Hi, we want a robot vacuum cleaner that also mops, with a dock that looks after it: charges it, empties its dust, refills its water, washes the mop with cold water and dries it. It's for families with mixed floors who don't want to touch dirty water more than once every few days. Plan for 60,000 a year. It sits in the middle of the market, so cost matters, but it mustn't feel cheap.

The robot has to get under furniture with a 110 mm gap, find its way in dark rooms, cross 20 mm door sills and never fall down stairs. Keep it under 4.5 kg. We'll advertise 15,000 Pa of suction, and two hours on a charge at the quiet setting. Wet mops mustn't touch a carpet with 8 mm pile. People complain about dirty edges, so on at least one side it should mop to within 5 mm of the robot's own side line.

The dock stands against a wall on normal 230 V mains. With the robot parked, everything has to fit in 400 mm width, 500 mm depth and 500 mm height. I want at least 2 litres of clean water, a waste tank that takes all of it back, and 2 litres of dust. The mop should be dry four hours after washing, or it smells. There will be small children around, and there's water above mains electrics, so a leaking tank must not reach anything live and no opening near the heater may take a child's finger. The owner should be able to change the bag, carry the tanks and clean the brushes without tools.

## Design

**What the brief turns into**

Four loads size most of the product. A 4.5 kg robot on a ramp of 8.3° needs 44 N × sin 8.3° = 6.4 N of push. A sill of 20 mm is higher than any small caster can climb. The dock must pull dust through a robot that resists flow, so I allow 20 kPa there. On a bag chamber 200 × 113.5 mm at its mouth, that presses the front cover inward with 454 N. Last, a wet pad pressed down with about 3.5 N drags: at a friction of 0.8 and a mean radius of 44 mm it takes 0.12 N m to turn.

**Scrubbing, and how the robot parks**

A flat pad dragged behind the robot scrubs only at driving speed, 0.3 m/s. Two 132 mm discs at 190 rpm scrub at 1.3 m/s at the rim, and can clean themselves against ribs in the dock without another drive. I take the discs.

They sit behind the wheels, so the robot parks tail first. Nose first, the caster and tyres would have to cross the wash basin. Tail first, they stop on the ramp in front of it, and dust port, water port and contacts meet at the tail.

**Where the water goes**

Behind the bay, four litres in a block 301 mm wide and 284 mm high need 47 mm inside, 53 mm with walls. The dock is already 450 mm deep without the eaves on its back, so that makes 503 mm. I put the tanks side by side on a deck at 290 mm instead, where they lift straight off. The price is water above mains.

So a partition splits the rear compartment: suction motor, dryer and supply on one side, pumps, hoses and the 20 V control board on the other. A drip tray roofs the mains side, and the clean tank's hose crosses above it. The tray falls by 2° and ends beyond the partition. The deck's rear seam is lapped and has a foam strip.

**The bag chamber under suction**

The tower's 3 mm walls would bow, as the chamber's floor and roof carry about 550 N each. Seven ribs on the front cover stand between ribs on the floor and roof as struts, and other ribs on the cover place it on the chamber's collar. Magnets only have to hold the cover when the motor is off.

**Wheels, caster and sills**

Each wheel has three acetal gear stages of 46:12, together 56:1, in a PA6 gearcase that is also the swing arm. The ramp asks 0.11 N m per wheel; the drive is rated at 0.3 and peaks at 0.8. At the peak, the last mesh carries 0.8 N m / 16.1 mm = 50 N, or about 41 MPa in a tooth of module 0.7 and 5 mm face. Acetal yields at about 65 MPa and takes that briefly; the rated 0.3 N m gives 15 MPa. Two peaks push with 46 N, more than the robot's weight, so grip is the limit and not torque.

The bumper's skirt is 25 mm up and passes over a sill. The chassis' sloping front rises onto it, and the fork's cheeks, sloped at 30° down to 4 mm above the floor, lift the 22 mm caster wheel. The arms drop 30 mm to keep the tyres on the floor while the belly rides over the sill.

With the mops lifted, only wheels and caster carry the robot. A steel block of about 0.16 kg, 119 mm ahead of the axle, helps to keep the nose down.

**Lifting and swinging the mops**

An upright motor, 31 mm long, with a spur gearbox of about 16 mm and the 12 mm lift needs 59 mm. There are 51.5 mm between the rear floor and the shell. A worm drive lays the motor flat, 28.4 mm high over its case, and fits. It gives 40:1. Turning a pad at 0.15 N m and 190 rpm takes 3 W; at the worm's 5.7° lead angle and a friction of 0.1, about half is lost, so the 7 W motor gives some 6 W. The same drive turns the side brush.

A bought lead screw lifts each mop drive by 12 mm. Each disc floats 2 mm either way on its stem, so it hangs 2 mm lower when lifted.

The right drive swings 50° about a pin, 50.6 mm from its spindle. The pad drags with 2.8 N, hence 0.14 N m; through a 72:12 sector the gearmotor gives 0.2 at the pin, and its clutch slips at 0.42 there when the disc is knocked.

**Suction, roller and sensing**

The 48 mm fan wheel at 57,000 rpm has a rim speed of 143 m/s. Air density times speed squared is 24.6 kPa, so 15 kPa needs a pressure coefficient of 0.61. The roller runs at 1,200 rpm through 9.6:1 from a 10 W motor, in a holder that floats 6° with the floor.

The bin's emptying flap is stuck on above its window, so the gasket's opening round it reaches 1.2 mm above the emptying channel's roof. Air would leak in there during emptying. A lip on the channel's mouth, 5 mm higher than the roof, gives the gasket a face to press on.

A camera alone needs light. A lidar works in the dark but must see all round, so it takes a turret 17 mm above the 83 mm deck. Four cliff sensors look down ahead of the caster and tyres. The bumper moves 4 mm on four posts and breaks an optical beam on the way.

**Materials and processes at 60,000 a year**

Nearly everything is injection moulded, with 0.55° draft on most walls, about 2 mm walls in the robot and 3 mm in the dock. Edges where moulds shut on a step lean 3°.

- Shells are ABS; the tower, rear cover and drip tray are flame-retardant ABS, the chassis and battery cover flame-retardant PC-ABS.
- The dock's tanks are smoked PC, so the level shows.
- Gearcases are PA6, as is the gear sector on the mop carrier; the other gears are acetal. The worm wheel's slanted teeth are hobbed into a moulded blank; its worm is turned brass.
- Tyres, side brush and bumper strip are TPU. Boots and lid gaskets are pressed rubber, flat seals and gaskets die-cut foam.
- Charge studs are cold-headed brass, and their springy mates stamped phosphor bronze.

**Bought units, wires and hoses**

I buy the lidar, camera, fan, motors, lift units, pumps, valve, dryer, suction motor, supply and battery as tested units. Each robot loom plugs into one of 19 sockets on the main board. The 5 V carpet sensor has another plug series than the 3.3 V cliff sensors, so they can't be swapped. Looms have slack at the wheel arms, roller holder and mops. The waste hose is 8 mm outside, the dock's fresh-water hoses after the pump 4 mm.

**Assembly and service**

The chassis takes sensors, caster, roller unit, wheel modules and mop drives from above or below, then ducts, fan, pump, tail plate, board and lidar. The bumper goes on, the upper shell closes over it, and seven screws from below hold it. The battery follows from underneath, behind four screws. Stems hold by magnets, the roller guard by latches, and the bin lifts out under a magnetic lid.

**Check against the brief**

- 110 mm gap: met, 100 mm.
- Dock with robot: met, 350 × 460 × 445.5 mm over the eaves at the back; 50 mm of depth remains behind the mains inlet, so the lead in the box has a plug angled sideways.
- Under 4.5 kg: met on a budget of 3.8 kg, to be weighed. My estimate of the pieces is nearer 3.0 kg, and the wheel springs suit that; a 3.8 kg robot wants stronger ones.
- Water: met. Two litres stand about 65 mm deep in a tank of 139 × 228 mm inside; the waste tank takes about 3 litres. Filled to the brim, the clean tank holds about 3.5 litres, more than the waste tank takes back, so a fill line is printed on its front, 78 mm above the tank's floor, at about 2.4 litres. The float reports the tank empty with some 7 mm, or 0.2 litres, still in it, which leaves more than 2 litres to use. Dust: met, 2.3 litres.
- Dirty water only every few days: not shown. The usable 2.2 litres last three days at about 0.7 litres a day; what mopping and washing take has still to be set and measured.
- Carpet: to be tested. With the mops up there are 12 − 2 = 10 mm, but where the tyres sink deeper into the pile than the caster, the tail comes lower. The lift takes 1.5 s and the carpet sensor is only 144 mm ahead of the pads, so the robot must stop at the edge while they rise. With the tyres down on the backing, 2 mm remain over the pile, and they are gone once the caster stands 1.7 mm higher. If it does, the discs need less float or the lift more stroke.
- Edges: met on the right, where the pad ends 0.3 mm inside the side line. While it is out, a 44 mm strip between the pads stays dry and needs another pass.
- 15,000 Pa: to be tested. A fan wheel that falls short of the 0.61 must turn faster or grow.
- Two hours: to be tested. The 75 Wh pack allows 37 W on average; all drives at rated load take 92 W and empty it in 49 minutes. Even without the fan's 42 W that leaves 50 W, so the quiet setting's loads must be measured one by one and trimmed to 37 W in all, or the pack needs more capacity.
- 20 mm sills: to be tested. If the robot hits a sill square on, on a slippery floor, the tyres may spin; then the fork's cheeks and the chassis' front need a flatter slope.
- Stairs: not met in reverse, and to be tested forwards. Nothing looks down behind, so the robot may reverse only over floor it has just crossed. A slipping tyre can carry it off that track, so before release it needs cliff sensors at the tail too. One between the pads, 150 mm behind the axle, would see an edge before the wheels reach it only up to about 50° off square. Two have to sit farther out, but the right pad, swung out, covers the floor behind its tyre. Their places, windows and wires are still to be worked out.
- Dark rooms: to be tested.
- Dry in four hours: to be tested. Evaporating 0.1 kg takes 245 kJ, a quarter of what 70 W gives in that time.
- Leaks: not met as drawn, and to be tested with a cracked tank before release. The drip tray stands 8 mm off the wall behind the bay, and water that runs along the deck's underside could pass there. The tray must roof the whole mains side and the space beside the bag chamber, which drains into it, and close on the walls, so that water running down them lands on it. Still to be worked out are a wing that goes in from behind beside the chamber, its fall, and seals against leaning walls and a rear cover that slides on last. A cracked tank can also wet the back from outside, and water running down there would enter flush vents. So two eaves on the rear cover, 11 mm deep and falling to both sides, lead it past the vents and the mains inlet. The 20 V control board hangs on the wet side without a roof, so a leak there can stop the dock. It needs a hood that also keeps its plugs dry. Looms rise from its top edge and a hose crosses it, so their ways have to be laid anew first. Fingers: met, the dryer's slots are 2.8 mm wide and the vents at the back 3 mm, against 5.6 mm for the thinnest child's test finger (IEC 61032, probe 19). The dust sleeve and the contacts' slot, higher up in the bay, are wider, but don't lead to the heater.
- Care without tools: met for bag, tanks, mops, roller and side brush.
- Cost: not costed; parts and moulds must be priced before any mould is ordered. Whether it feels cheap, a sample has to show.

Two more weak spots. The tank moulds and some twenty smaller ones shut along the pull, and will wear there, so those edges need hardened inserts that can be replaced. And the roller's journal and bush are both acetal, a pair whose wear needs a test.

The model doesn't have these changes yet: it still lacks the cliff sensors at the tail, a drip tray that roofs the whole mains side and closes on the walls, and the control board's hood.

design.py (build123d, millimetres) builds the pieces and their assembly, and ends with product, the parts list, where each made piece names the folder of its shop programs. Its other words: bodies: what moves as one, the first standing still; joins: how the copies of a body hold; joints: a tree, each at 0 in the pose drawn; stops: copies that meet at the end of a range; couples: gears, screws, belts and cables; followers: pushed along until they touch; springs: their two ends; cables: drawn only; order: each copy with the way it comes from, and how far; show: about six seconds of the product at work; bends: pressed aside as the other moves; limbs: a latch, tab or flap that bends as part of its piece; yearly: how many are made in a year; spec: the ratings, loads, sizes and flows of such a product; drives: what moves each axis; tools: tool points with their payload. Part 1 of 5:

FILE: design.py
"""Robot vacuum and mop with two spinning discs, parked tail first in its wash dock."""

import math

from build123d import *


DRAFT = 0.55
LEAN = math.tan(math.radians(DRAFT))
SHUT_OFF = 3  # the lean of an edge along which a mould's halves shut on each other
WALL = 2.0
COVE, DOCK_COVE, RIB_COVE = 1, 1.5, 0.75  # inside corners: half the robot's wall, half the dock's, and the roots of ribs
PLAY = 0.3  # between mouldings that run on each other
GATE_DIMPLE = 0.6  # clears what is left of a gate
SCREW, PILOT, CLEAR, BOSS = 2.9, 2.3, 3.3, 6.0  # thread-forming screws ST2.9

# ---- Dock: x across, y from the tower's front to its back, z up from the floor ----
DOCK_W, DOCK_D, DOCK_H = 310, 450, 445.5
TOWER_D, CORNER, DOCK_WALL, DECK_T, LID_WALL = 234, 48, 3, 2.6, 3
TOE_Y = TOWER_D - DOCK_D
SLOPE, RAMP_Z = 8.3, 33  # the ramp's angle, and its height under the tower's front
RAMP_END, TOE_R = -21, 55
TRACK_X, TRACK_PITCH, TRACK_RIBS, TRACK_END = (96, 146), 9, 19, -43
SOLE_Z, DECK_Z, TANK_TOP, LID_TOP = 3, 290, 411, 443
COVER_Y, COVER_Z, TRIM_H, TRIM_T = 36, (130, 263), 10.5, 1.4
JAMB_Y, BAY_HALF, BAY_TOP, BULKHEAD_Y, SEAM_Y = 82, 141, 140.5, 144, 186
BACK_Y = BULKHEAD_Y + DOCK_WALL
BADGE_D, BADGE_Z, LAMP_Z = 61, 196, 270
CHAMBER_HALF, CHAMBER_Z, CHAMBER_Y = 100, (142.5, 256), 7.5  # takes a 2.3 l bag
COVER_MAGNETS, COVER_RIBS = [(x, z) for z in (157, 238) for x in (-122, 122)], range(-75, 76, 25)
FLOOR_RIB_H, STRUT_Y = 4.7, 14
LATCH_Y, LATCH_W, LATCH_Z, CATCH_Z, LATCH_OPEN = 119, 50, 374, 391, 7
GRIP_X, GRIP_Y, GRIP_PLATE_X, GRIP_FLOOR = (40, 120), (34, 200), 70, 419
GRIP_SCREWS, GRIP_FOOT = [(31, TOWER_D / 2 + y) for y in (-72, -24, 24, 72)], LID_TOP - 8.2
LID_GATE = (GRIP_SCREWS[0][0], TOWER_D / 2)
RIB_OUT, RIB_IN = 5.7, 7.6  # the faces of a lid's rib, from the tank's outside
TANK_IN, HINGE_X, HINGE_Z, HINGE_YS, HINGE_PIN = 9, 4.5, 414.5, (60, 174), 3
CLEAN_PORT, DIRTY_PORTS, STANDPIPE_TOP = (120, 168), [(-128, 160), (-128, 74)], TANK_TOP - 9
TANK_CONES, FLOAT_AT, TANK_GATE = [(45, 45), (45, 165)], (115, 115), (80, 117)
# On and behind the bulkhead, as (x, z), and the rest of the dock's sizes
DUST_PORT, BAG_INLET, TURBINE_AT, DRYER_AT = (-30, 90), (-62, 205), (42, 198), (64, 69)
REFILL_PORT, WASH_PORT, BEACON_AT, BAG_SWITCH_AT = (0, 96.5), (0, 66), (0, 118), (-41, 232)
DUCT_SCREWS = [(-60, 112), (-15, 124), (-81, 185), (-35, 197)]
TURBINE_SCREWS = [(TURBINE_AT[0] + 51 * math.cos(math.radians(a)), TURBINE_AT[1] + 51 * math.sin(math.radians(a))) for a in (30, 150, 270)]
DRYER_SCREWS = [(24, 52), (104, 52)]
SUPPLY_AT, SUPPLY_SCREWS, EXHAUST_PORT = (84, 114), [(29, 114), (139, 114)], (-96, 66)
CONTROL_AT, CONTROL_SIZE = (-103, 106), (76, 64)
CONTROL_HOLES = [(x, y) for x in (-33, 33) for y in (-27, 27)]
PIN_PITCH = {"PH": 2, "XH": 2.5, "VH": 3.96}  # JST's series; each socket is (x, y, turn, series, pins)
PLUG_END = {"PH": (0, 8), "XH": (0, 9.8), "VH": (-16, 4.5)}  # where the cores leave a mated plug, as (y, z); the VH socket lies on its side
DOCK_SOCKETS = {"supply": (-32, -11, 90, "XH", 4), "charge": (-32, 8, 90, "XH", 2), "valve": (-20, -27, 0, "PH", 2), "water pump": (-6, -27, 0, "PH", 2), "vacuum pump": (8, -27, 0, "PH", 2),
                "sump": (20, -27, 0, "PH", 3), "beacon": (-22.5, 27, 0, "PH", 4), "bag": (-12, 27, 0, "PH", 2), "lamp": (-2, 27, 0, "PH", 2), "clean tank": (9, 27, 0, "PH", 3), "dirty tank": (21, 27, 0, "PH", 3)}
WATER_PUMP_AT, AIR_PUMP_AT, VALVE_AT = (-68, 36), (-108, 36), (-26, 36)
UNIT_EAR = 22
BACK_SCREWS = [(-131, 60), (131, 60), (-92, 246), (92, 246)]
BASE_SCREWS = [(-48, 13), (48, 13)]
LAP, SEAM_FOAM, SEAM_GAP = 8, 2, 1.35  # where the rear cover meets the tower
PARTITION, PARTITION_T, WIRE_GATE = [(16, 3.6), (16, 140), (-10, 168), (-10, 249.8)], 3, (106, 172)  # as (x, z); the wires' notch as (z, y)
DRIP_X, DRIP_Z, DRIP_TOP, DRIP_FALL, DRIP_SCREWS, ELBOW_Z = -16, 250.5, 263.5, 2, [(2, 244), (76, 244)], 272
DRAINS, GUIDE_X, GUIDE_Z = [(-100, 168), (-60, 168), (-10, 168)], 92, 81.5
CONTACT_X, LEAF_Y, LEAF_Z, LEAF_W, LEAF_T = 18, 134, 133, 8, 0.3
LEAF_R, LEAF_HOLE = 1, 4.5
LEAF_BENDS = [(10, 50), (14.6, -75), (4, 0)]  # each flat, and the bend after it
INLET_AT, INLET_SIZE = (88, 24), (27.4, 19.9)  # the panel cut-out of IEC 60320 C18
EAVE = 10  # how far the rear cover's eaves stand out behind the tanks
FACE_Y, FACE_HALF, FACE_Z, FACE_SCREWS = 135, (90, 80), (56, 139), [(-73, 122), (52, 122)]
PLENUM_HALF, PLENUM_Y, PLENUM_Z, PLENUM_TOP, MOUTHS = 86, 126, (57, 75), 106, range(16, 42, 5)
DECK_WEBS, BASE_RIBS = (-60, -22, 22, 60), (-110, -76, -36, 36, 76, 110)
RAMP_SCREWS = [(-70, -42), (70, -42)]  # as (x, y)
SUMP_Y, SUMP_Z, SUMP_SIZE, SUMP_TOP, SUMP_WIRE_Z = 6, 17, (44, 22), 32, 23
TROUGH_HALF, TROUGH_W, TROUGH_NOTCHES, NOZZLE_L = 128, 6, (22, 38, 54), 52
FEET = [(s * x, y) for x, y in ((147, 10), (110, 205)) for s in (-1, 1)]
FLOAT_Z, FLOAT_POST, FLOAT_H, FULL_LEVEL = DECK_Z + DOCK_WALL, 26, 12, 106
CHOCK_X, CHOCK = (103, 129), [(-20.5, -1.5), (-13.6, 2), (-11.9, 2), (-5, -1.5)]  # as (y, z) of the parked robot
SEAL_SQUEEZE, PORT_SEAL_T, HINGE_HOLE, VENT_AT = 0.3, 4, HINGE_PIN - 0.02, (52, 117)

# ---- Robot: origin on the floor under its centre, the nose toward -y, its right side toward -x ----
PARK_Y = -33
ROBOT_R, ROBOT_H, DECK = 175, 100, 83
SKIN_R, PANEL_R, SKIRT_Z, SHELL_TOP = 174.2, 155, 25, 80.5
SHELL_END_Y, PANEL_SEAM_Y = 12, -69
TURRET_Y, TURRET_R, TURRET_WELL_R, TURRET_DISC_D, SLOT_TOP = -67, 37, 44, 64, 90.5
TURRET_POSTS = (30, 150, 270)
BUTTON_Y, BUTTON_W, BUTTON_L, BUTTON_PITCH, KEY_TRAVEL = -133, 27, 38, 15, 0.4
WINDOW_HALF, WINDOW_Z, STRIP_Z = 62, (42, 72), (26.5, 33)
VENT_ANGLE, VENT_COLUMNS, VENT_ROWS, VENT_PITCH, VENT_D, VENT_Z = 33, 13, 8, 4.6, 1.8, 39.5
LASER_X, LASER_Y, LASER_Z = (41.5, 51), -160, (44, 70)
BUMPER_TRAVEL, BUMPER_FLOAT, BUMPER_LIP_R, TAB_Z = 4, 3, 161.5, 60
APRON_Z, APRON_HALF, APRON_NOTCH_Z = TAB_Z + 2.3, 110, 73
BELLY_Z, REAR_Z, TUB_R, TUB_TOP = 12, 25, 167, 56
FLOOR, REAR_FLOOR = BELLY_Z + WALL, REAR_Z + WALL
BUMPER_GUIDES = [(-118.5, -99.5), (118.5, -99.5), (-156.5, -15), (156.5, -15)]
REAR_POSTS = [(-160, 28), (160, 28), (28, 156)]
BUMPER_SPRING_X, BUMPER_SPRING_Z, BUMPER_SEAT_Y, BUMPER_SPRING_L = 38, 35, -148, 16
FLAG_X, OPTO_Y = 88, -116
PANEL_SCREWS = [(-112, -82), (112, -82), (-40, -136), (40, -136)]
LID_MAGNETS = [(-120, -55), (120, -55), (-30, 143)]
CUP_Z, SHELL_GATE, FINGER_DISH = 73.5, (0, TURRET_Y + 35.9), (0, 152)
PANEL_GATE = (91.3, PANEL_SEAM_Y)
KEYPAD_Z = SHELL_TOP - WALL - KEY_TRAVEL
MODULE, PINION_TEETH, GEAR_TEETH, ROLLER_TEETH, SECTOR_TEETH, SHIFT = 0.7, 12, 46, 30, 72, 0.35
STAGE, GEAR_GATE = MODULE * (PINION_TEETH + GEAR_TEETH) / 2, (4.4, 0)
LAYERS, GEAR_PIN_Z, GEAR_PIN_L = (2.5, 8, 12), (1, -1), 18  # where the three stages and the two captive pins lie in a gearcase
WHEEL_D, WHEEL_W, ARM_X, ARM_T, ARM_DROP = 70, 18, 126, 16, 29.5
AXLE_Z, ARM_L = WHEEL_D / 2, 3 * STAGE
ARM_SCREWS = [(10, 19.5), (10, -19.5), (ARM_L + 22, 0)]
ARM_HOOK, PEG_D, SPRING_X, SPRING_END_Y = 29, 4.8, 133, 8
HOUSING_SCREWS, ARM_TOP = [(119, -82), (153, -45), (134, 33.5)], AXLE_Z + 19.55
DROP_SWITCH_AT, DROP_EAR, DROP_PRESS, DROP_TRAVEL = (140.5, -35), 11, 1.5, 1.8
DROP_Y = round(ARM_HOOK * math.sin(math.radians(ARM_DROP)) - ARM_L + PEG_D / 2 - DROP_PRESS, 1)  # the free plunger's tip: the peg meets it at 27 of the wheel's 30 mm
DROP_Z = round(AXLE_Z + ARM_HOOK * math.cos(math.radians(ARM_DROP)), 1)
MOTOR_D, MOTOR_L, MOTOR_HOLES, MOTOR_VENT = 24.4, 31, 8.5, 6  # size 370
ROLLER_Y, ROLLER_D, ROLLER_HALF, ROLLER_END, ROLLER_BOX_T = -18, 38, 80, 86, 12
ROLLER_Z, BLADE_WIPE, BLADE_LINE = ROLLER_D / 2, 0.5, [(6, -ROLLER_HALF), (-6, 0), (6, ROLLER_HALF)]
ROLLER_PIVOT, ROLLER_ARM_X, ROLLER_FLOAT, ROLLER_TRAIN = (-70, 21), 80, 6, 116
ROLLER_STAGE, ROLLER_FACE = MODULE * (PINION_TEETH + ROLLER_TEETH) / 2, 4.9
ROLLER_BOX_SCREWS, PIVOT_SCREW, PIVOT_CAP_T = [(15, 25), (-32, 2)], (83.5, -78), 3
THROAT_HALF, THROAT_Y, THROAT_TOP, GUARD_Z = 28, (-13, 1), 47.5, 6.2
GUARD_HOOKS, HOOK_Z, SKID_X, SKID_TIP, LIP_Y = (-55, 55), 20, 83, (-62.5, 13), -1
WORM_MODULE, WORM_TEETH, WORM_D, WORM_X, WORM_BORE = 0.8, 40, 8, (-7, 9), 2
WORM_Y, WORM_LEAD = -(WORM_MODULE * WORM_TEETH + WORM_D) / 2, round(math.pi * WORM_MODULE, 3)
WORM_HELIX, WORM_FACE, WORM_BACKLASH = round(math.degrees(math.atan(WORM_MODULE / WORM_D)), 1), 5, 0.05
WORM_MOTOR_X, THRUST_X, SPINDLE_END, SOCKET_END, WORM_LUG_T = 17, -12, -23, -7.4, 3
STEM_TOP = SOCKET_END - 3 - 2.41  # under the magnet and the screw's head
WORM_SCREWS, WORM_EARS = [(-19, 12), (53.5, -27), (36, -37.7)], [(2, -31), (21, -39)]
BRUSH_AT, BRUSH_Z, BRUSH_L, BRUSH_ARMS = (-92, -98), 35, 82, (236, 299)
MOP_X, MOP_Y, MOP_Z, MOP_D, PAD_T, MOP_LIFT, MOP_PRESS, MOP_SWING = 67, 88, 49, 132, 4, 12, 1, 50
MOP_FLOAT, HUB_Z, COLLAR_Z, PIVOT_FOOT, RING_Z = 2, (8.7, 16), 24, REAR_Z - 3, REAR_Z - 0.6
MOP_PIVOT, CARRIER_Z, SWING_PINION = (40, -31), 33, 55
SWING_STAGE = MODULE * (PINION_TEETH + SECTOR_TEETH) / 2
LIFT_AT, LIFT_SCREWS, LIFT_EAR = (7, -45), [(1, -57), (19, -53)], 2.2
SWING_SCREWS, SWING_MOTOR_Z = [(-70, 20), (-67, 42)], 36
CASTER_Y, CASTER_D, CASTER_TRAIL, CASTER_ROOF, CASTER_TOP = -135, 22, 7, 31, 41
CASTER_PLATE_D, CASTER_NOSE, CASTER_SOLE = 40, (-16.3, 15), 4  # the tip of the fork's cheeks as (y, z), and their foot
BAY_X, BAY_Y, BAY_ROOF, BLADES_AT, BLADES_SIZE = 69.5, (-100, -60), 52, (22, -76), (16, 8)
BATTERY_SCREWS = [(x, y) for x in (-22, 22) for y in (-106, -54)]
BIN_HALF, BIN_Y, BIN_STEP_Y, BIN_STEP_Z, BIN_TOP, BIN_WALL = 62, (-18, 57), 13, 55, 78.5, 1.6
BOOT_TOP, BIN_COVE, BIN_GATE = BIN_STEP_Z + 0.5, BIN_WALL / 2, (0, 30)
BIN_HOOK_Y, BIN_HOOK_W, BIN_HOOK_Z = 19.5, 10, 70
FILTER_X, FILTER_Z, FILTER_SIZE, FILTER_AT = (-9, 35), (35, 71), (66, 10, 46.5), (20, 48.1)
CHANNEL_X, CHANNEL_W, CHANNEL_TOP, DUCT_Y, EAR_Z = -30, 20, 49, 59.2, 35
FAN_AT, FAN_R, FAN_Z, FAN_SEAL_T = (15, 116), 32, 45, 2
FAN_DUCT_TOP = FAN_Z - FAN_SEAL_T * (1 - SEAL_SQUEEZE)
FAN_SCREWS = [(-7, 85.5), (37, 85.5), (-11.5, 142.5)]
FAN_DUCT_SCREWS, CHANNEL_SCREWS, OUTLET_SCREWS = [(44, 70), (39.5, 116)], [(-46, 68), (-13.5, 120)], [(84, 112), (139, 60)]
TAIL_Y, TAIL_HALF, TAIL_TOP, CONTACT_Z, REFILL_Z = 165, 46.5, 74, 64, 45
STUD = [(0, -8), (1.2, -8), (1.5, -7.5), (1.5, 0), (3.4, 0), (3.4, 0.8), (2.8, 1.3), (0, 1.3)]  # a charge contact, as (r, z)
TAIL_SCREWS = [(-10, 33), (38.5, 33)]  # as (x, z)
WATER_TOP, WATER_HOLES = 74, [(134, 69.5), (150, 69.5)]  # as (y, z)
OVERFLOW_AT, WATER_LEVEL = (-62, 144), 67
WATER_SCREWS, PUMP_SCREWS, PUMP_Z = [(-56, 120), (-100, 120)], [(CHANNEL_X, 82), (CHANNEL_X, 132)], 59
DRIPS, HOSE = [(-47.5, 112), (54, 116)], 3
BOARD_Z, BOARD_T, BOARD_PROP = 60, 1.6, (94.4, -76.2)
BOARD_EDGE = [(-104, -59), (-104, -106), (-96, -128), (-58, -148), (58, -148), (96, -128), (104, -106), (104, -59), (47, -59), (47, -104, 2), (-45, -104, 2), (-45, -89), (-61, -84, 2), (-61, -59)]
BOARD_SCREWS, BUTTON_SCREWS = [(-62, -96), (62, -96), (-66, -64), (62, -64)], [(-13, -122), (13, -122)]
SOCKETS = {"battery": (77, -72, 180, "VH", 3), "fan": (95, -65, 0, "XH", 4), "left wheel": (99, -80, 90, "PH", 8), "left mop": (52, -73, 270, "PH", 7), "roller": (52, -88, 270, "PH", 2),
           "left cliff": (99, -98, 90, "PH", 3), "speaker": (73, -132, 0, "PH", 2), "left nose": (59, -138, 0, "PH", 3), "camera": (-13, -143, 0, "PH", 4), "right nose": (-27, -143, 0, "PH", 3),
           "carpet": (-52, -142.5, 0, "XH", 3), "side brush": (-73, -132, 0, "PH", 2), "lidar": (-51, -99, 90, "PH", 4), "right cliff": (-99, -98, 90, "PH", 3), "right wheel": (-99, -80, 90, "PH", 8),
           "right mop": (-94, -64, 0, "PH", 7), "swing": (-78, -64, 0, "PH", 5), "pump": (-76, -73, 0, "PH", 2), "tail": (-66, -77, 90, "PH", 6)}
LIDAR_Z, LIDAR_SCREWS = 62, [(-33, -90), (33, -90), (40, -64)]
CLIFF_SENSORS, CLIFF_EAR = [(-53, -145, 45), (53, -145, 135), (-125, -89.5, 0), (125, -89.5, 180)], 12
CLIFF_Z, CLIFF_TOP = FLOOR + 8.2, FLOOR + 18
CAMERA_SCREWS, CAMERA_Z = [(-11, -150), (11, -150)], 43
CARPET_AT, SPEAKER_AT, WEIGHT_AT, WEIGHT_Z, WEIGHT_PITCH = (-58, -122), (91, -106), (64, -119), 22, 22
WEIGHT_SIZE, WEIGHT_HOLE = (45, 25, 18), 3.4
WHEEL_COIL, BUMPER_COIL, MOP_COIL = (7, 0.9), (6, 0.4), (9, 0.6)  # outside diameter and wire

ACROSS = Plane.YZ  # sketches as (y, z), depth along x
FACING = Plane.XZ  # sketches as (x, z), depth along -y


def polar(radius, angle, centre=(0, 0)):
    return centre[0] + radius * math.cos(math.radians(angle)), centre[1] + radius * math.sin(math.radians(angle))


def ramp_z(y):
    return RAMP_Z + y * math.tan(math.radians(SLOPE))


PARK = Pos(0, PARK_Y, ramp_z(PARK_Y)) * Rot(SLOPE, 0, 0)


# ---- Outlines ----
def outline(*corners):
    """Through corners (x, y) or (x, y, radius)."""
    face = Face(Wire.make_polygon([c[:2] for c in corners]))
    for x, y, *radius in corners:
        if radius and radius[0]:
            face = face.fillet_2d(radius[0], [face.vertices().sort_by_distance((x, y, 0))[0]])
    return face


def rect(x0, x1, y0, y1, r=0):
    return outline((x0, y0, r), (x1, y0, r), (x1, y1, r), (x0, y1, r))


def block(at, w, h, r=0):
    return rect(at[0] - w / 2, at[0] + w / 2, at[1] - h / 2, at[1] + h / 2, r)


def disc(d, at=(0, 0)):
    return Pos(*at[:2]) * Face(Wire.make_circle(d / 2))


def discs(d, places):
    return [disc(d, at) for at in places]


def hexagon(flats):
    return outline(*(polar(flats / math.sqrt(3), 60 * k) for k in range(6)))


def link(a, b, da, db=None):
    """Two circles and their common tangents."""
    ra, rb = da / 2, (db or da) / 2
    way = math.degrees(math.atan2(b[1] - a[1], b[0] - a[0]))
    side = math.degrees(math.acos((ra - rb) / math.dist(a, b)))
    p = [polar(ra, way + side, a), polar(ra, way + 180, a), polar(ra, way - side, a), polar(rb, way - side, b), polar(rb, way, b), polar(rb, way + side, b)]
    return Face(Wire([Edge.make_three_point_arc(*p[:3]), Edge.make_line(p[2], p[3]), Edge.make_three_point_arc(*p[3:]), Edge.make_line(p[5], p[0])]))


def band(r0, r1, a0, a1, centre=(0, 0)):
    """A stretch of a ring."""
    inner, outer = ([polar(r, a, centre) for a in (a0, (a0 + a1) / 2, a1)] for r in (r0, r1))
    return Face(Wire([Edge.make_three_point_arc(*outer), Edge.make_line(outer[2], inner[2]), Edge.make_three_point_arc(*inner[::-1]), Edge.make_line(inner[0], outer[0])]))


def merged(*faces):
    faces = [f if f.normal_at().Z > 0 else -f for f in faces]
    return faces[0].fuse(*faces[1:]).clean().face()


def flipped(face, side):
    return face if side > 0 else face.mirror(Plane.YZ)


def teeth(count, shift=0.0, module=MODULE, backlash=0.06):
    """A spur gear of 20 degrees, with a tooth on +x."""
    pitch, angle = module * count / 2, math.radians(20)
    base, tip, root = pitch * math.cos(angle), pitch + module * (1 + shift) - 0.05, pitch + module * (shift - 1.25)
    involute = lambda r: math.tan(a := math.acos(min(base / r, 1))) - a
    half = lambda r: math.degrees((math.pi * module / 2 + 2 * shift * module * math.tan(angle) - backlash) / (2 * pitch) + involute(pitch) - involute(r))
    radii, step, edges = (root, (max(root, base) + tip) / 2, tip), 360 / count, []
    for k in range(count):
        up, down = ([polar(r, k * step + side * half(r)) for r in radii] for side in (-1, 1))
        edges += [Edge.make_three_point_arc(*up), Edge.make_line(up[2], down[2]), Edge.make_three_point_arc(*down[::-1]), Edge.make_line(down[0], polar(root, (k + 1) * step - half(root)))]
    return Face(Wire(edges))


# ---- Features, added to the part that is being built ----
def drafted(face, z0, z1, draft=DRAFT, on=Plane.XY):
    """The outline at z0, narrowing toward z1."""
    way = math.copysign(1, z1 - z0)
    solid = Solid.extrude(Pos(0, 0, z0) * face.face(), (0, 0, z1 - z0))
    if draft:
        sides = [f for f in solid.faces() if abs(f.normal_at().Z) < 0.5]
        solid = solid.draft(sides, Plane((0, 0, z0), z_dir=(0, 0, way)), draft)
    return on.location * solid


def pad(faces, z0, z1, draft=DRAFT, on=Plane.XY, mode=Mode.ADD):
    add([drafted(f, z0, z1, draft, on) for f in (faces if isinstance(faces, list) else [faces])], mode=mode)


def pocket(faces, z0, z1, draft=DRAFT, on=Plane.XY):
    pad(faces, z0, z1, draft, on, Mode.SUBTRACT)


def bore(faces, z0, z1, on=Plane.XY):
    pad(faces, z0, z1, 0, on, Mode.SUBTRACT)


def creases(solid, hollow, where=None):
    """Its sharp inside corners if hollow, or else its sharp outside edges; where chooses among them by their middles."""
    sides, found = {}, []
    for face in solid.faces():
        for edge in face.edges():
            sides.setdefault(edge, []).append(face)
    for edge, faces in sides.items():
        if len(faces) == 2 and edge.length > 0.01 and (not where or where(edge @ 0.5)):
            one, other = (face.normal_at(edge @ 0.5) for face in faces)
            if one.get_angle(other) > 30 and (one.cross(edge % 0.5).dot(other) > 0) == hollow:
                found.append(edge)
    return found


def rounded(solid, radius, where=None):
    """With its outside edges rounded: taken away as a room, it leaves round corners."""
    return solid.fillet(radius, creases(solid, False, where))


def cove(part, radius, where=None):
    """Rounds inside corners of the part that is being built."""
    fillet(creases(part.part, True, where), radius)


def domed(face, z0, z1, radius, draft=DRAFT, on=Plane.XY):
    """As drafted, with the edge at z1 rounded."""
    return on.location * rounded(drafted(face, z0, z1, draft), radius, lambda p: abs(p.Z - z1) < 0.01)


def spun(section, at=(0, 0), on=Plane.XY):
    """A section of corners (r, z) about an upright axis."""
    return on.location * Pos(*at[:2]) * Solid.revolve(Plane.XZ * outline(*section), 360, Axis.Z)


def turned(section, places=((0, 0),), on=Plane.XY, mode=Mode.ADD):
    add([spun(section, at, on) for at in places], mode=mode)


def boss_field(groups, on=Plane.XY):
    """Screw bosses; each group rises from a wall at z0 to z1, and is cored down to the wall."""
    posts, cores = [], []
    for places, z0, z1 in groups:
        way = math.copysign(1, z1 - z0)
        posts += [drafted(foot, z0 - 0.5 * way, z1, on=on) for foot in discs(BOSS + 2 * LEAN * abs(z1 - z0), places)]
        beyond = abs(z1 - z0) - 8  # the pin tapers beyond the screw's reach
        tip = [(PILOT / 2 - 2 * LEAN * beyond, z0), (PILOT / 2, z1 - 8 * way)] if beyond > 1 else [(PILOT / 2, z0)]
        cores += [spun([(0, z0), *tip, (PILOT / 2, z1 - 0.4 * way), (PILOT / 2 + 0.4, z1), (0, z1)], at, on) for at in places]
    add(posts)
    add(cores, mode=Mode.SUBTRACT)


def bosses(places, z0, z1, on=Plane.XY):
    boss_field([(places, z0, z1)], on)


def backing(tabs, wall, z, foot, on=Plane.XY):
    """Low ribs along a wall, under what stands out from it: they lean the other way, so that the core draws."""
    add([(drafted(tab, z, foot, 0, on) & drafted(wall, z, foot, on=on)).solid() for tab in tabs])


def pilots(places, z0, z1):
    pocket(discs(PILOT + 0.1, places), z0, z1, 1)


def ears(places, toward, wall, z=EAR_Z, foot=REAR_FLOOR, thickness=WALL, on=Plane.XY):
    tabs = [link(at, to, 7 + k % 2 / 5) for k, (at, to) in enumerate(zip(places, toward))]
    pad(tabs, z, z + thickness, 0, on)
    backing(tabs, wall, z, foot, on)


def wells(places, z0, z1, on=Plane.XY, skin=1.6):
    """Wells that sink a screw's head from a face at z0; their floor ends at z1."""
    way, grow = math.copysign(1, z1 - z0), 2 * LEAN * abs(z1 - z0)
    pad(discs(6.6 + 2 * skin + grow, places), z0, z1, on=on)
    pocket(discs(6.6 + grow + 0.3, places), z0 - 14 * way, z1 - WALL * way, on=on)
    bore(discs(CLEAR, places), z1 - 3 * way, z1 + way, on)


# ---- The dock's shells ----
def side_x(y, inset=0):
    """The tower narrows toward its front by the draft."""
    return DOCK_W / 2 - 1 - inset - (SEAM_Y - y) * LEAN


def plan(inset=0):
    y0, y1, r = 1 + inset, TOWER_D - 1 - inset, CORNER - 1 - inset
    return outline((-side_x(y0, inset), y0, r), (side_x(y0, inset), y0, r), (side_x(y1, inset), y1, r), (-side_x(y1, inset), y1, r))


def tower_body(inset, y1, z0):
    """The tower's outside, or with an inset the room in it."""
    y0, lift = RAMP_END + inset, inset / math.cos(math.radians(SLOPE))
    flanks = outline((-side_x(y0, inset), y0), (side_x(y0, inset), y0), (side_x(y1, inset), y1), (-side_x(y1, inset), y1))
    roof = (DECK_Z - DECK_T, DECK_Z - DECK_T - y1 * LEAN) if inset else (DECK_Z, DECK_Z)
    profile = outline((y0, z0), (y1, z0), (y1, roof[0]), (0, roof[1]), (0, COVER_Z[1] + 0.7 + inset), (COVER_Y + 0.3 + inset, COVER_Z[1] + 0.3 + inset, 12 + inset),
                      (COVER_Y + 0.3 + inset, COVER_Z[0] + inset), (JAMB_Y + inset, COVER_Z[0] - 2 + inset, 4 + inset), (JAMB_Y + inset, ramp_z(JAMB_Y + inset) - lift, 2 + inset), (y0, ramp_z(y0) - lift))
    corners = (rect(-170, 170, -5, 100) - plan(inset)).face() & rect(-170, 170, -5, CORNER - (CORNER - 1 - inset) * math.sin(math.radians(DRAFT)))
    return (drafted(flanks, z0 - 1, DECK_Z + 1, 0) & drafted(profile, -170, 170, 0, ACROSS)).solid() - drafted(corners, COVER_Z[0] - 10, DECK_Z + 1, 0)


def bay(wall, y1):
    return drafted(rect(-BAY_HALF - 1 - wall, BAY_HALF + 1 + wall, -9, BAY_TOP + 0.55 + wall, 3 + wall), 1 - RAMP_END, -y1, on=FACING)


def chamber(wall, y0, y1):
    return drafted(rect(-CHAMBER_HALF - wall, CHAMBER_HALF + wall, CHAMBER_Z[0] - wall, CHAMBER_Z[1] + wall, 6 + wall), -y0, -y1, on=FACING)


def make_tower():
    controls = [(CONTROL_AT[0] + x, CONTROL_AT[1] + z) for x, z in CONTROL_HOLES]
    units = [(x, z + s * UNIT_EAR) for x, z in (WATER_PUMP_AT, AIR_PUMP_AT, VALVE_AT) for s in (-1, 1)]
    leaves = [(-CONTACT_X, LEAF_Z), (CONTACT_X, LEAF_Z)]
    with BuildPart() as part:
        add(tower_body(0, SEAM_Y, SOLE_Z))
        # Webs carry the tanks' weight down to the bag chamber, and brace the flanks
        webs = [rect(x - 2.1, x + 2.1, CHAMBER_Z[1], DECK_Z) for x in DECK_WEBS] + [rect(s * CHAMBER_HALF, s * 160, 168, 172.2) for s in (1, -1)]
        standing = [bay(DOCK_WALL, BACK_Y), chamber(DOCK_WALL + 0.3, COVER_Y, BACK_Y), *(drafted(web, 0, 4 - BULKHEAD_Y, on=FACING) for web in webs)]
        add(rounded(tower_body(DOCK_WALL, SEAM_Y + 1, SOLE_Z - 1).cut(*standing), DOCK_COVE, lambda p: p.Y < SEAM_Y and p.Z > SOLE_Z), mode=Mode.SUBTRACT)
        # The bag chamber's collar, and the bay under it
        pad(rect(-CHAMBER_HALF - 2.3, CHAMBER_HALF + 2.3, BAY_TOP - 1, CHAMBER_Z[1] + 2.3, 8), -COVER_Y - 1, -CHAMBER_Y, on=FACING)
        cove(part, COVE, lambda p: p.Y < COVER_Y + 1 and abs(p.X) < CHAMBER_HALF + 3)
        add([rounded(room, DOCK_COVE, lambda p: p.Y > BULKHEAD_Y - 1) for room in (chamber(0, CHAMBER_Y - 1, BULKHEAD_Y), bay(0, BULKHEAD_Y))], mode=Mode.SUBTRACT)
        # Ribs stiffen the chamber's floor and roof, and under suction bear on the front cover's ribs
        for z, inward in zip(CHAMBER_Z, (1, -1)):
            side = outline(*((y, z + inward * h) for y, h in ((9.3, -0.5), (BACK_Y - 1, -0.5), (BACK_Y - 1, FLOOR_RIB_H + 1.3), (11.5, FLOOR_RIB_H), (9.3, 2.5))))
            wedges = [outline((x - 0.65, 9), (x + 0.65, 9), (x + 2, BACK_Y), (x - 2, BACK_Y)) for x in COVER_RIBS]
            add([(drafted(side, -CHAMBER_HALF, CHAMBER_HALF, 0, ACROSS) & drafted(wedge, z - 8, z + 8, 0)).solid() for wedge in wedges])
        cove(part, RIB_COVE, lambda p: abs(p.X) < CHAMBER_HALF - 10 and CHAMBER_Z[0] - 1 < p.Z < CHAMBER_Z[1] + 1)
        # Two guides in the bay's corners centre the robot's tail to 0.5
        guides = [drafted(flipped(block(((GUIDE_X + BAY_HALF + 2) / 2, GUIDE_Z), BAY_HALF + 2 - GUIDE_X, 3.4), s), -BULKHEAD_Y - 0.5, -JAMB_Y - 2, on=FACING) for s in (1, -1)]
        add([(guide - drafted(disc(2 * SKIN_R + 1), 0, DECK, 0, Plane(PARK))).solid() for guide in guides])
        cove(part, COVE, lambda p: abs(p.Z - GUIDE_Z) < 2)
        # A chamfer round the bay's foot clears the base's fillet
        pocket(outline(*((s * (BAY_HALF + 1 + COVE - (y + 1 - RAMP_END) * LEAN), y, 3) for s, y in ((-1, -30), (1, -30), (1, BULKHEAD_Y + COVE), (-1, BULKHEAD_Y + COVE)))), SOLE_Z, SOLE_Z + 2 * COVE, 45)
        # Magnet seats for the front cover, and the lamp's hole
        pad(discs(10, COVER_MAGNETS), -COVER_Y - 1, -COVER_Y - 5.3, on=FACING)
        bore(discs(6.1, COVER_MAGNETS), -COVER_Y, -COVER_Y - 3.3, FACING)
        pad(disc(6.4, (0, LAMP_Z)), -3, -5.2, 0, FACING)
        bore(disc(2.95, (0, LAMP_Z)), 0, -6, FACING)
        # Bosses and ports of the bulkhead
        bosses(DUCT_SCREWS + TURBINE_SCREWS + DRYER_SCREWS + SUPPLY_SCREWS + controls + units + BASE_SCREWS + BACK_SCREWS + DRIP_SCREWS, -BACK_Y, -BACK_Y - 8, FACING)
        bosses(leaves, -BULKHEAD_Y, -LEAF_Y, FACING)
        pad(disc(32, BAG_INLET), -BULKHEAD_Y - 0.5, -BULKHEAD_Y + 12, on=FACING)
        cove(part, COVE, lambda p: math.dist((p.X, p.Z), BAG_INLET) < 17)
        pocket(disc(28, BAG_INLET), -BACK_Y - 1, -BULKHEAD_Y + 13, on=FACING)
        grille = [block((TURBINE_AT[0], TURBINE_AT[1] + 7 * k), 34 - 5 * abs(k), 4.5, 2) for k in range(-2, 3)]
        ports = [block(DUST_PORT, 23, 23, 5), block(DRYER_AT, 38, 9, 3), link((0, SUMP_Z), (0, SUMP_WIRE_Z - 1), 9), disc(8, REFILL_PORT), disc(6, WASH_PORT), disc(8, BEACON_AT), disc(4, EXHAUST_PORT)]
        bore(grille + ports + discs(4, [(x / 2, z) for x, z in leaves]) + discs(CLEAR, FACE_SCREWS) + [disc(8, BAG_SWITCH_AT)], -BULKHEAD_Y + 0.1, -BACK_Y - 0.1, FACING)
        # The tanks' seats
        turned([(0, DECK_Z - 1), (2, DECK_Z - 1), (2, DECK_Z), (1.4, DECK_Z + 4), (0, DECK_Z + 4)], [(s * x, y) for x, y in TANK_CONES for s in (-1, 1)])
        bore(discs(12, [CLEAN_PORT, *DIRTY_PORTS]), DECK_Z - 5, DECK_Z + 1)
        bore(discs(10, both([TANK_GATE])), DECK_Z - GATE_DIMPLE, DECK_Z + 1)
    return part.part


def seam_strip(grow):
    """Sketched as (x, z), on the end of the tower's deck."""
    half = side_x(SEAM_Y, 1.5) + grow
    return rect(-half, half, DECK_Z - DECK_T - 1.25 * grow, DECK_Z + grow)


def make_rear_cover():  # its seam lies where the corners begin
    lap = lambda inset, z0: rect(-side_x(SEAM_Y, DOCK_WALL + inset), side_x(SEAM_Y, DOCK_WALL + inset), z0, DECK_Z - DECK_T - inset)
    within = lambda solid: (solid & drafted(plan(1), 0, DECK_Z, 0)).solid()
    with BuildPart() as part:
        pad(plan() & rect(-170, 170, SEAM_Y + 0.3, 300), SOLE_Z, DECK_Z, 0)
        pad(rect(-170, 170, SOLE_Z, DECK_Z - 0.1), -SEAM_Y, -TOWER_D, on=FACING, mode=Mode.INTERSECT)
        # A tongue laps under the deck and inside the flanks, and the seam's foam strip lies on it
        bore(seam_strip(0.2), -SEAM_Y, -SEAM_Y - SEAM_GAP, FACING)
        pad(lap(0.25, SOLE_Z + 0.5), -SEAM_Y - SEAM_GAP - 0.5, LAP - SEAM_Y, on=FACING)
        cove(part, RIB_COVE, lambda p: 100 < p.Z < 200)
        pocket([Pos(*at) * Rot(0, 0, 45) * block((0, 0), 2, 2) for at in both([(side_x(SEAM_Y, DOCK_WALL), DECK_Z - DECK_T)])], LAP + 1 - SEAM_Y, -SEAM_Y - 0.3, on=FACING)  # clears the tower's round corners
        room = drafted(plan(DOCK_WALL) & rect(-170, 170, SEAM_Y + 3, 300), 0, DECK_Z, 0).fuse(drafted(rect(-170, 170, SEAM_Y - LAP - 1, SEAM_Y + 3), 0, DECK_Z, 0)).clean()
        add(rounded((room & drafted(lap(1.7, SOLE_Z + DOCK_WALL), LAP + 1 - SEAM_Y, -TOWER_D, on=FACING)).solid(), DOCK_COVE, lambda p: p.Y > SEAM_Y - LAP), mode=Mode.SUBTRACT)
        # A partition parts the pumps and hoses from the mains side; the supply's low-voltage wires pass its notch
        (x0, z0), (x1, z1), (x2, z2), (x3, z3) = PARTITION
        t, knee = PARTITION_T / 2, PARTITION_T / 5
        wall = outline((x0 + t, z0), (x1 + t, z1 + knee), (x2 + t, z2 + knee), (x3 + t, z3), (x3 - t, z3), (x2 - t, z2 - knee), (x1 - t, z1 - knee), (x0 - t, z0))
        pad(wall, 2 - TOWER_D, -BACK_Y - 0.3, on=FACING)
        cove(part, COVE, lambda p: p.Y > SEAM_Y + LAP)
        pocket(block((x0, WIRE_GATE[0]), 12, 9), -BACK_Y, -WIRE_GATE[1], 3, FACING)
        # Screw wells, vents for the suction motor, dryer and supply, and the mains inlet
        add([within(drafted(disc(11.6, at), -TOWER_D, -BACK_Y - 8, on=FACING)) for at in BACK_SCREWS])
        cove(part, COVE, lambda p: p.Y > SEAM_Y + LAP and abs(p.X) > 50)
        pocket(discs(8.2, BACK_SCREWS), -TOWER_D, -BACK_Y - 10, on=FACING)
        bore(discs(CLEAR, BACK_SCREWS), -BACK_Y - 7, -BACK_Y - 11, FACING)
        vents = [block((x, z + 7 * k), 44, 3, 1.4) for x, z, rows in ((25, 165, 9), (75, 165, 9), (45, 50, 5), (-65, 36, 7), (-15, 36, 7), (75, 96, 7)) for k in range(rows)]
        bore(vents + [block(INLET_AT, *INLET_SIZE, 2)], -TOWER_D, -TOWER_D + 6, FACING)
        # Two eaves lead water that runs down the back past the vents and the inlet
        eaves = [outline((x - w, z), (x, z + h), (x + w, z), (x + w, z + 1.8), (x, z + h + 1.8), (x - w, z + 1.8)) for x, z, w, h in ((0, 224.5, 116, 10), (INLET_AT[0], 37.5, 22, 4))]
        pad(eaves, 3 - TOWER_D, -TOWER_D - EAVE, on=FACING)
    return part.part


def make_seam_gasket():  # closed-cell foam, flat
    with BuildPart() as part:
        pad(seam_strip(0), 0, SEAM_FOAM, 0)
    return part.part


def make_drip_tray():
    """Roofs the mains side, and sheds what leaks from the clean tank's port or the deck's seam beyond the partition."""
    above = lambda h: drafted(outline((DRIP_X, DRIP_Z + h), (170, DRIP_Z + h + (170 - DRIP_X) * math.tan(math.radians(DRIP_FALL))), (170, 270), (DRIP_X, 270)), 0, -250, 0, FACING)
    shape = lambda w: plan(5.5 + w) & rect(DRIP_X - w, 170, BACK_Y + 8 + w, 300)
    with BuildPart() as part:
        add((drafted(shape(0), DRIP_TOP, DRIP_Z - 1) & above(0)).solid())
        add((drafted(shape(WALL), DRIP_TOP + 0.1, DRIP_Z - 1) & above(WALL)).solid(), mode=Mode.SUBTRACT)
        cove(part, COVE)
        # Two forks hang on the bulkhead's screws
        pad([rect(x - 6, x + 6, BACK_Y + 8, BACK_Y + 10) for x, z in DRIP_SCREWS], DRIP_TOP, DRIP_SCREWS[0][1] - 4)
        bore([link((x, z - 6), (x, z), CLEAR + 0.3, CLEAR) for x, z in DRIP_SCREWS], -BACK_Y - 7, -BACK_Y - 11, FACING)
    return part.part


def cover_skin(inset):
    return plan(inset) & rect(-170, 170, -5, COVER_Y)


def cover_profile():
    """Sketched as (y, z)."""
    return outline((0, COVER_Z[0] + 0.4), (COVER_Y, COVER_Z[0]), (COVER_Y, COVER_Z[1], 12), (0, COVER_Z[1] - 0.4))


def make_front_cover():
    face_y = 1 + DOCK_WALL
    with BuildPart() as part:
        pad(cover_skin(0), *COVER_Z, 0)
        pad(cover_profile(), -170, 170, 0, ACROSS, Mode.INTERSECT)
        bore(plan(DOCK_WALL), COVER_Z[0] - 1, COVER_Z[1] + 1)
        bore(rect(-170, 170, -5, 60) - plan(TRIM_T), COVER_Z[0] - 1, COVER_Z[0] + TRIM_H)
        bore(disc(BADGE_D + 0.3, (0, BADGE_Z)), 0, -1.5, FACING)
        # Magnet posts, and ribs that rest on the chamber's collar
        add([(drafted(disc(9.4, at), 0, -COVER_Y - 0.3, on=FACING) & drafted(plan(1), *COVER_Z, 0)).solid() for at in COVER_MAGNETS])
        bore(discs(6.1, COVER_MAGNETS), -COVER_Y - 1, -COVER_Y + 2.7, FACING)
        pocket(discs(5, COVER_MAGNETS), -COVER_Y, -7, on=FACING)
        pad([block((x, CHAMBER_Z[1] + 3.3), 30, 1.6) for x in (-70, 70)] + [block((x, 200), 1.6, 30) for x in (-CHAMBER_HALF - 3.4, CHAMBER_HALF + 3.4)], 0.5 - face_y, -face_y - 11, on=FACING)
        pad([rect(x - 0.9, x + 0.9, CHAMBER_Z[0] + FLOOR_RIB_H + 0.25, CHAMBER_Z[1] - FLOOR_RIB_H - 0.25) for x in COVER_RIBS], 0.5 - face_y, -STRUT_Y, on=FACING)  # against the suction, and struts between the chamber's floor and roof
    return part.part


def make_cover_trim():
    with BuildPart() as part:
        pad(cover_skin(0), COVER_Z[0], COVER_Z[0] + TRIM_H, 1)
        pocket(plan(TRIM_T), COVER_Z[0], COVER_Z[1], -1)
    return part.part


def make_badge(d=BADGE_D):
    with BuildPart() as part:
        pad(disc(d), 0, 0.5, 0)
    return part.part


def make_cover_gasket():
    with BuildPart() as part:
        pad(rect(-CHAMBER_HALF - 2.4, CHAMBER_HALF + 2.4, CHAMBER_Z[0] - 3, CHAMBER_Z[1] + 2.3, 7), 0, 5, 0)
        bore(rect(-CHAMBER_HALF + 4, CHAMBER_HALF - 4, CHAMBER_Z[0] + 4, CHAMBER_Z[1] - 4, 3), -1, 6)
    return part.part


def under_ramp(depth, y0=TOE_Y - 5, y1=BULKHEAD_Y + 5):
    """All that lies more than depth under the ramp's face."""
    return drafted(outline((y0, -20), (y1, -20), (y1, ramp_z(y1) - depth), (y0, ramp_z(y0) - depth)), -170, 170, 0, ACROSS)


def tongue_gaps():
    """In the ramp's rear wall, for the base's tongues."""
    return [drafted(block((x, RAMP_END - 1), 24, 8), -1, 4.5, SHUT_OFF) for x, y in RAMP_SCREWS]


def make_ramp():  # parted from the base under the wheels
    def shape(inset):
        x, y = side_x(RAMP_END, inset), RAMP_END - 0.3 - inset
        return outline((-x, TOE_Y + inset, TOE_R - inset), (x, TOE_Y + inset, TOE_R - inset), (x, y), (-x, y))

    def chock(side, sunk):
        ridge = drafted(outline(*((y, z - sunk) for y, z in CHOCK)), side * 90, side * 140, 0, Plane(PARK * ACROSS.location))
        return (ridge & drafted(flipped(rect(CHOCK_X[0] + sunk, CHOCK_X[1] - sunk, -70, -30), side), 15, 35, 5)).solid()

    track_y = (TRACK_END - PARK_Y) / math.cos(math.radians(SLOPE))
    with BuildPart() as part:
        pad(shape(0), 0, 40)
        add(under_ramp(0), mode=Mode.INTERSECT)
        # Ribbed wheel tracks
        grooves = [outline((y - 7, 0.5), (y - 5.2, -1), (y - 1.8, -1), (y, 0.5)) for y in (track_y - TRACK_PITCH * k for k in range(TRACK_RIBS))]
        tracks = drafted(shape(6), 0.9, 40, 0)
        add([(drafted(g, s * TRACK_X[0], s * TRACK_X[1], 0, Plane(PARK * ACROSS.location)) & tracks) for g in grooves for s in (-1, 1)], mode=Mode.SUBTRACT)
        # Chocks keep the parked robot on its contacts
        add([chock(s, 0) for s in (-1, 1)])
        # A shallow trough frees the roller's blades while the bin is emptied
        pocket(block((0, ROLLER_Y), 2 * ROLLER_HALF + 10, 26, 5), 1, -BLADE_WIPE - 0.3, 60, Plane(PARK))
        # Hollow underneath, with ribs, and two gaps for the base's tongues
        ribs = [drafted(rect(x - 0.9, x + 0.9, TOE_Y, 0), 32, -1) for x in (-116, -88, -28, 28, 88, 116)] + [drafted(rect(-160, 160, y - 0.9, y + 0.9), 32, -1) for y in (-140, -100, -60)]
        room = (drafted(shape(DOCK_WALL), -1, 40) & under_ramp(DOCK_WALL + 0.4)).solid().fuse(*(chock(s, DOCK_WALL) for s in (-1, 1))).clean().cut(*ribs)
        add(room.solids(), mode=Mode.SUBTRACT)
        add(tongue_gaps(), mode=Mode.SUBTRACT)
        bosses(RAMP_SCREWS, ramp_z(RAMP_SCREWS[0][1]) - 3.1, 12)
    return part.part


def basins(grow):
    """The twin basins under the mops, in the robot's frame."""
    twin = merged(*discs(MOP_D + 3 + 2 * grow, [(-MOP_X, MOP_Y), (MOP_X, MOP_Y)]), rect(-MOP_X, MOP_X, MOP_Y - 62 - grow, MOP_Y + 50 + grow))
    return twin.fillet_2d(20 - grow, [v for v in twin.vertices() if abs(v.X) < MOP_X])


def hose_way():
    return rect(-6, 6, SUMP_Z - 6, SUMP_WIRE_Z + 2, 5)


def make_base():
    slope = Plane(PARK)
    top = lambda inset, r=0: outline((-BAY_HALF - 0.6 + inset, RAMP_END + inset), (BAY_HALF + 0.6 - inset, RAMP_END + inset), *((s * (BAY_HALF - 1 - inset), BULKHEAD_Y - 0.2 - inset, r) for s in (1, -1)))
    well = lambda wall, z0, z1: domed(basins(2.6 + wall), z0, z1, DOCK_COVE + wall / 2, 10, slope)
    sump = lambda wall: domed(block((0, SUMP_Y), SUMP_SIZE[0] + 2 * wall, SUMP_SIZE[1] + 2 * wall, 5 + wall), SUMP_TOP - wall, SUMP_Z - 5 - wall, COVE + wall)
    aloft = lambda p: p.Z > 1
    with BuildPart() as part:
        add(drafted(top(0, DOCK_WALL), 1, 60) & under_ramp(0))
        pad(merged(plan(0.5) & rect(-170, 170, 100, 300), outline((-side_x(0, 0.5), RAMP_END - 5), (side_x(0, 0.5), RAMP_END - 5), (side_x(110, 0.6), 110), (-side_x(110, 0.6), 110))), SOLE_Z, 1, 0)
        cove(part, COVE, lambda p: p.Z > SOLE_Z - 0.1)
        pocket(rect(-170, 170, RAMP_END - 9, RAMP_END), 1, 60, -DRAFT)
        pad([block((x, RAMP_END - 14), 20, 32, 4) for x, y in RAMP_SCREWS], SOLE_Z, 1, 0)
        # Hollow underneath, between ribs
        ceiling = rounded(under_ramp(DOCK_WALL).cut(well(DOCK_WALL, 0, -6 - DOCK_WALL), sump(DOCK_WALL)), DOCK_COVE, lambda p: abs(p.X) < 150 and RAMP_END < p.Y < BULKHEAD_Y)
        room = (drafted(rect(-160, 160, RAMP_END + DOCK_WALL, BULKHEAD_Y - 0.2 - DOCK_WALL), 0, 60) & ceiling).solid().cut(*(drafted(rect(x - 1.4, x + 1.4, -30, 150), 55, -1) for x in BASE_RIBS))
        first, *between, last = (rounded(cell, RIB_COVE, aloft) for cell in room.solids().sort_by(Axis.X))
        walls = rounded((drafted(top(DOCK_WALL), 0, 60) & under_ramp(DOCK_WALL)).solid(), DOCK_COVE, aloft)
        add([(first & walls).solid(), *between, (last & walls).solid()], mode=Mode.SUBTRACT)
        add([well(0, 0.01, -6), sump(0)], mode=Mode.SUBTRACT)
        # Room for what is left of the wash tray's gate and of the ramp's
        pocket(disc(8, (0, MOP_Y)), -5.9, -6 - GATE_DIMPLE, 30, slope)
        bore(block((0, RAMP_END), 12, 2 * GATE_DIMPLE), 0, SOLE_Z + 1)
        # The sump's spigot, the way for its hose and its sensor's wires, and drains under the pumps
        pad(disc(8, (0, SUMP_Z)), -SUMP_Y - 12, -SUMP_Y - 25, on=FACING)
        pocket(disc(5, (0, SUMP_Z)), -SUMP_Y - 26, -SUMP_Y - 9, on=FACING)
        bore(hose_way(), -BULKHEAD_Y + 4, -BULKHEAD_Y - 1, FACING)
        bore(discs(6, DRAINS), 0, SOLE_Z + 1)
        # Lugs for the tower's screws, wells for the ramp's
        pad([block((x, BACK_Y + 9.2), 12, 2.4) for x, z in BASE_SCREWS], SOLE_Z - 0.5, BASE_SCREWS[0][1] + 5)
        bore(discs(CLEAR, BASE_SCREWS), -BACK_Y - 7, -BACK_Y - 12, FACING)
        wells(RAMP_SCREWS, 1, 12)
    return part.part

def make_docking_face():
    """The black face at the back of the bay. Its lower part is the dryer's plenum: blind before the heater, and slotted behind each pad."""
    shape = lambda w: outline((w - FACE_HALF[0], FACE_Z[0] + w, 6 - w), (FACE_HALF[0] - w, FACE_Z[0] + w, 6 - w), (FACE_HALF[1] - w, FACE_Z[1] - w, 6 - w), (w - FACE_HALF[1], FACE_Z[1] - w, 6 - w))
    plenum = lambda w: rect(w - PLENUM_HALF, PLENUM_HALF - w, PLENUM_Z[0] + w, PLENUM_Z[1] - w, 5 - w)
    with BuildPart() as part:
        pad(shape(0), -BULKHEAD_Y, -FACE_Y, on=FACING)
        pad(plenum(0), -FACE_Y - 0.5, -PLENUM_Y, on=FACING)
        cove(part, RIB_COVE)
        room = drafted(shape(WALL), -BULKHEAD_Y - 0.1, -FACE_Y - WALL, on=FACING) - drafted(block((0, PLENUM_TOP), 200, 1.6), -FACE_Y - 1, -BULKHEAD_Y - 1, on=FACING)
        add([rounded(cell, COVE, lambda p: p.Y < BULKHEAD_Y) for cell in room.solids()], mode=Mode.SUBTRACT)
        add(domed(plenum(WALL), -FACE_Y - WALL - COVE, -PLENUM_Y - WALL, COVE, on=FACING), mode=Mode.SUBTRACT)
        bore(outline((BULKHEAD_Y - 1, FACE_Z[1] + 0.3), (BULKHEAD_Y + 1, FACE_Z[1] + 0.3), (BULKHEAD_Y + 1, FACE_Z[1] - 2.7)), -99, 99, ACROSS)  # clears the corner under the bay's roof
        bosses(FACE_SCREWS, -FACE_Y - WALL, -BULKHEAD_Y, FACING)
        bore([block(DUST_PORT, 26.4, 26.4, 6.7), disc(11, REFILL_PORT), disc(8.4, BEACON_AT), block((0, LEAF_Z), 44, 7, 3.4)], -FACE_Y + 1, -FACE_Y - 3, FACING)
        mouths = [block((s * x, sum(PLENUM_Z) / 2), 2.8, 11, 1.3) for x in MOUTHS for s in (1, -1)]  # too narrow for a child's finger
        bore([*mouths, disc(8.6, WASH_PORT)], -PLENUM_Y + 1, -PLENUM_Y - 3, FACING)
    return part.part


def make_wash_tray():
    with BuildPart() as part:
        add(domed(basins(2.2), 0, -6, COVE + WALL, 10))
        pad(basins(2.2), 0, 6, 1)
        pocket(basins(0.5), 7, -0.01, 1)
        add(domed(basins(0.3), 0, -4, COVE, 10), mode=Mode.SUBTRACT)
        pocket(rect(-160, 160, 0, MOP_Y - 6), 9, 0.5, 20)
        # A gutter leads the nozzle's water into a level trough, where it wells up under both pads and leaves by the notches
        trough = lambda w, end: merged(block((0, MOP_Y), 2 * (TROUGH_HALF + w), TROUGH_W + 2 * w, 2 + w), rect(-TROUGH_W / 2 - w, TROUGH_W / 2 + w, MOP_Y, end))
        pad(trough(1.8, MOP_Y + 51), -4.5, 0, 2)
        pocket(trough(0, MOP_Y + 49.4), 0.1, -4, 2)
        bore([block((s * MOP_X + u * r, MOP_Y - TROUGH_W / 2 - 1), 3, 4) for s in (-1, 1) for u in (-1, 1) for r in TROUGH_NOTCHES], -0.6, 1)
        # Ribs that scrub the pads
        ribs = [link(polar(18, a, (s * MOP_X, MOP_Y)), polar(61, a, (s * MOP_X, MOP_Y)), 2.6) for s in (-1, 1) for a in (30, 150, 270)]
        pad(ribs, -4.5, 0, 5)
        # The strainer over the sump; if it clogs, water passes the weir before it reaches the tray's lip
        bore([block((x, 39), 2, 12, 0.9) for x in range(-16, 17, 4)], -7, -3)
        pad(rect(-11.4, 11.4, 25, 31.9, 2), -4.5, -2, 0)
        bore(rect(-10, 10, 28, 30.5, 1), -7, 0)
    return part.part


# ---- Tanks and lids: drawn on the right of the tower, and mirrored for the left ----
def tank_plan(inset, rounder=0):
    y0, y1, x = inset, TOWER_D - inset, TANK_IN + inset
    large, small = CORNER - inset + rounder, max(8 - inset, 1.5) + rounder
    return outline((x, y0, small), (side_x(y0, inset - 1), y0, large), (side_x(y1, inset - 1), y1, large), (x, y1, small))


def latch_plane():
    """On the tank's flank under the lid: sketches as (y from the latch's middle, z), depth outward."""
    return Plane((side_x(LATCH_Y, -1), LATCH_Y, 0), x_dir=(LEAN, 1, 0), z_dir=(1, -LEAN, 0))


def latch_section():
    """Sketches as (outward, z)."""
    flank = latch_plane()
    return Plane(flank.origin, x_dir=flank.z_dir, z_dir=-flank.x_dir)


def latch_pad(inset):
    """The wall is thicker behind the latch's recess."""
    half = LATCH_W / 2 + 10 - inset
    return rect(side_x(LATCH_Y, 3.1 - inset), 170, LATCH_Y - half, LATCH_Y + half)


def tank_shell():
    flank, floor = latch_plane(), DECK_Z + DOCK_WALL
    with BuildPart() as part:
        pad(tank_plan(0), TANK_TOP, DECK_Z)
        # Fins that close the gap between the tanks
        pad([rect(0.3, TANK_IN + 9, y0, y0 + 3.8) for y0 in (0, TOWER_D - 3.8)], TANK_TOP, DECK_Z)
        beside_pad = rect(0, 180, -9, TOWER_D + 9) - latch_pad(0)
        add((domed(tank_plan(DOCK_WALL), TANK_TOP + 1, floor, DOCK_COVE) & domed(beside_pad, TANK_TOP + 1, floor, DOCK_COVE)).solid(), mode=Mode.SUBTRACT)
        # The latch's recess and catch
        pocket(rect(-LATCH_W / 2 - 6, LATCH_W / 2 + 6, LATCH_Z - 14, TANK_TOP + 9, 7), 1, -2.7, 10, flank)
        pad(outline((-2.8, CATCH_Z - 1.5), (-0.3, CATCH_Z - 1.5), (-0.3, CATCH_Z - 0.7), (-2.8, CATCH_Z + 2.4)), -10, 10, 0, latch_section())
        # Lugs for the hinge pins, and the lowered rim beside them
        bore(rect(-1, 16, -1, TOWER_D + 1), TANK_TOP - 2.4, TANK_TOP + 1)
        lug = outline((TANK_IN + 1, 394), (TANK_IN + 1, HINGE_Z - 5), (HINGE_X + 3, HINGE_Z + 3, 2.5), (HINGE_X - 3, HINGE_Z + 3, 2.5), (HINGE_X - 3.3, HINGE_Z - 4))
        for y in HINGE_YS:
            add([(drafted(lug, -y - 9, -y + 9, 0, FACING) & drafted(block((5, y + side * 3.6), 20, 2.6), HINGE_Z + 3.1, 390)).solid() for side in (-1, 1)])
            bore(disc(HINGE_HOLE, (HINGE_X, HINGE_Z)), -y - 6, -y + 6, FACING)
        # The float's post, and sockets for the tower's cones
        bosses([FLOAT_AT], floor, floor + FLOAT_POST)
        pad(discs(8.6, TANK_CONES), floor - 1, DECK_Z + 6.5, 6)
        pocket(discs(4.7, TANK_CONES), DECK_Z - 0.5, DECK_Z + 4.5, 8)
    return part.part


def make_clean_tank():
    floor = DECK_Z + DOCK_WALL
    with BuildPart() as part:
        add(tank_shell())
        # The outlet valve's seat; its slots drain the tank to 6 mm, below where the float reports it empty
        pad(disc(18, CLEAN_PORT), floor - 1, DECK_Z + 14)
        pocket(disc(14, CLEAN_PORT), DECK_Z - 1, DECK_Z + 15)
        pocket(block(CLEAN_PORT, 5.4, 22), DECK_Z + 15, DECK_Z + 9, 2)
    return part.part


def make_dirty_tank():
    with BuildPart() as part:
        add(tank_shell().mirror(Plane.YZ))
        # Standpipes: waste water comes in by one, air is drawn out by the other
        pad(discs(18, DIRTY_PORTS), DECK_Z + 1, STANDPIPE_TOP)
        pocket(discs(14, DIRTY_PORTS), DECK_Z - 1, STANDPIPE_TOP + 1)
    return part.part


def lid_dome(inset):
    with BuildPart() as dome:
        pad(plan(inset - 1), TANK_TOP - inset / 2, LID_TOP - 6 - inset)
        pad(dome.faces().sort_by(Axis.Z)[-1].moved(Pos(0, 0, 6 + inset - LID_TOP)), LID_TOP - 6 - inset, LID_TOP - inset, 78)
        fillet([e for e in dome.edges() if abs(e.center().Z - LID_TOP + 6 + inset) < 0.01], 8 - inset)
    return dome.part
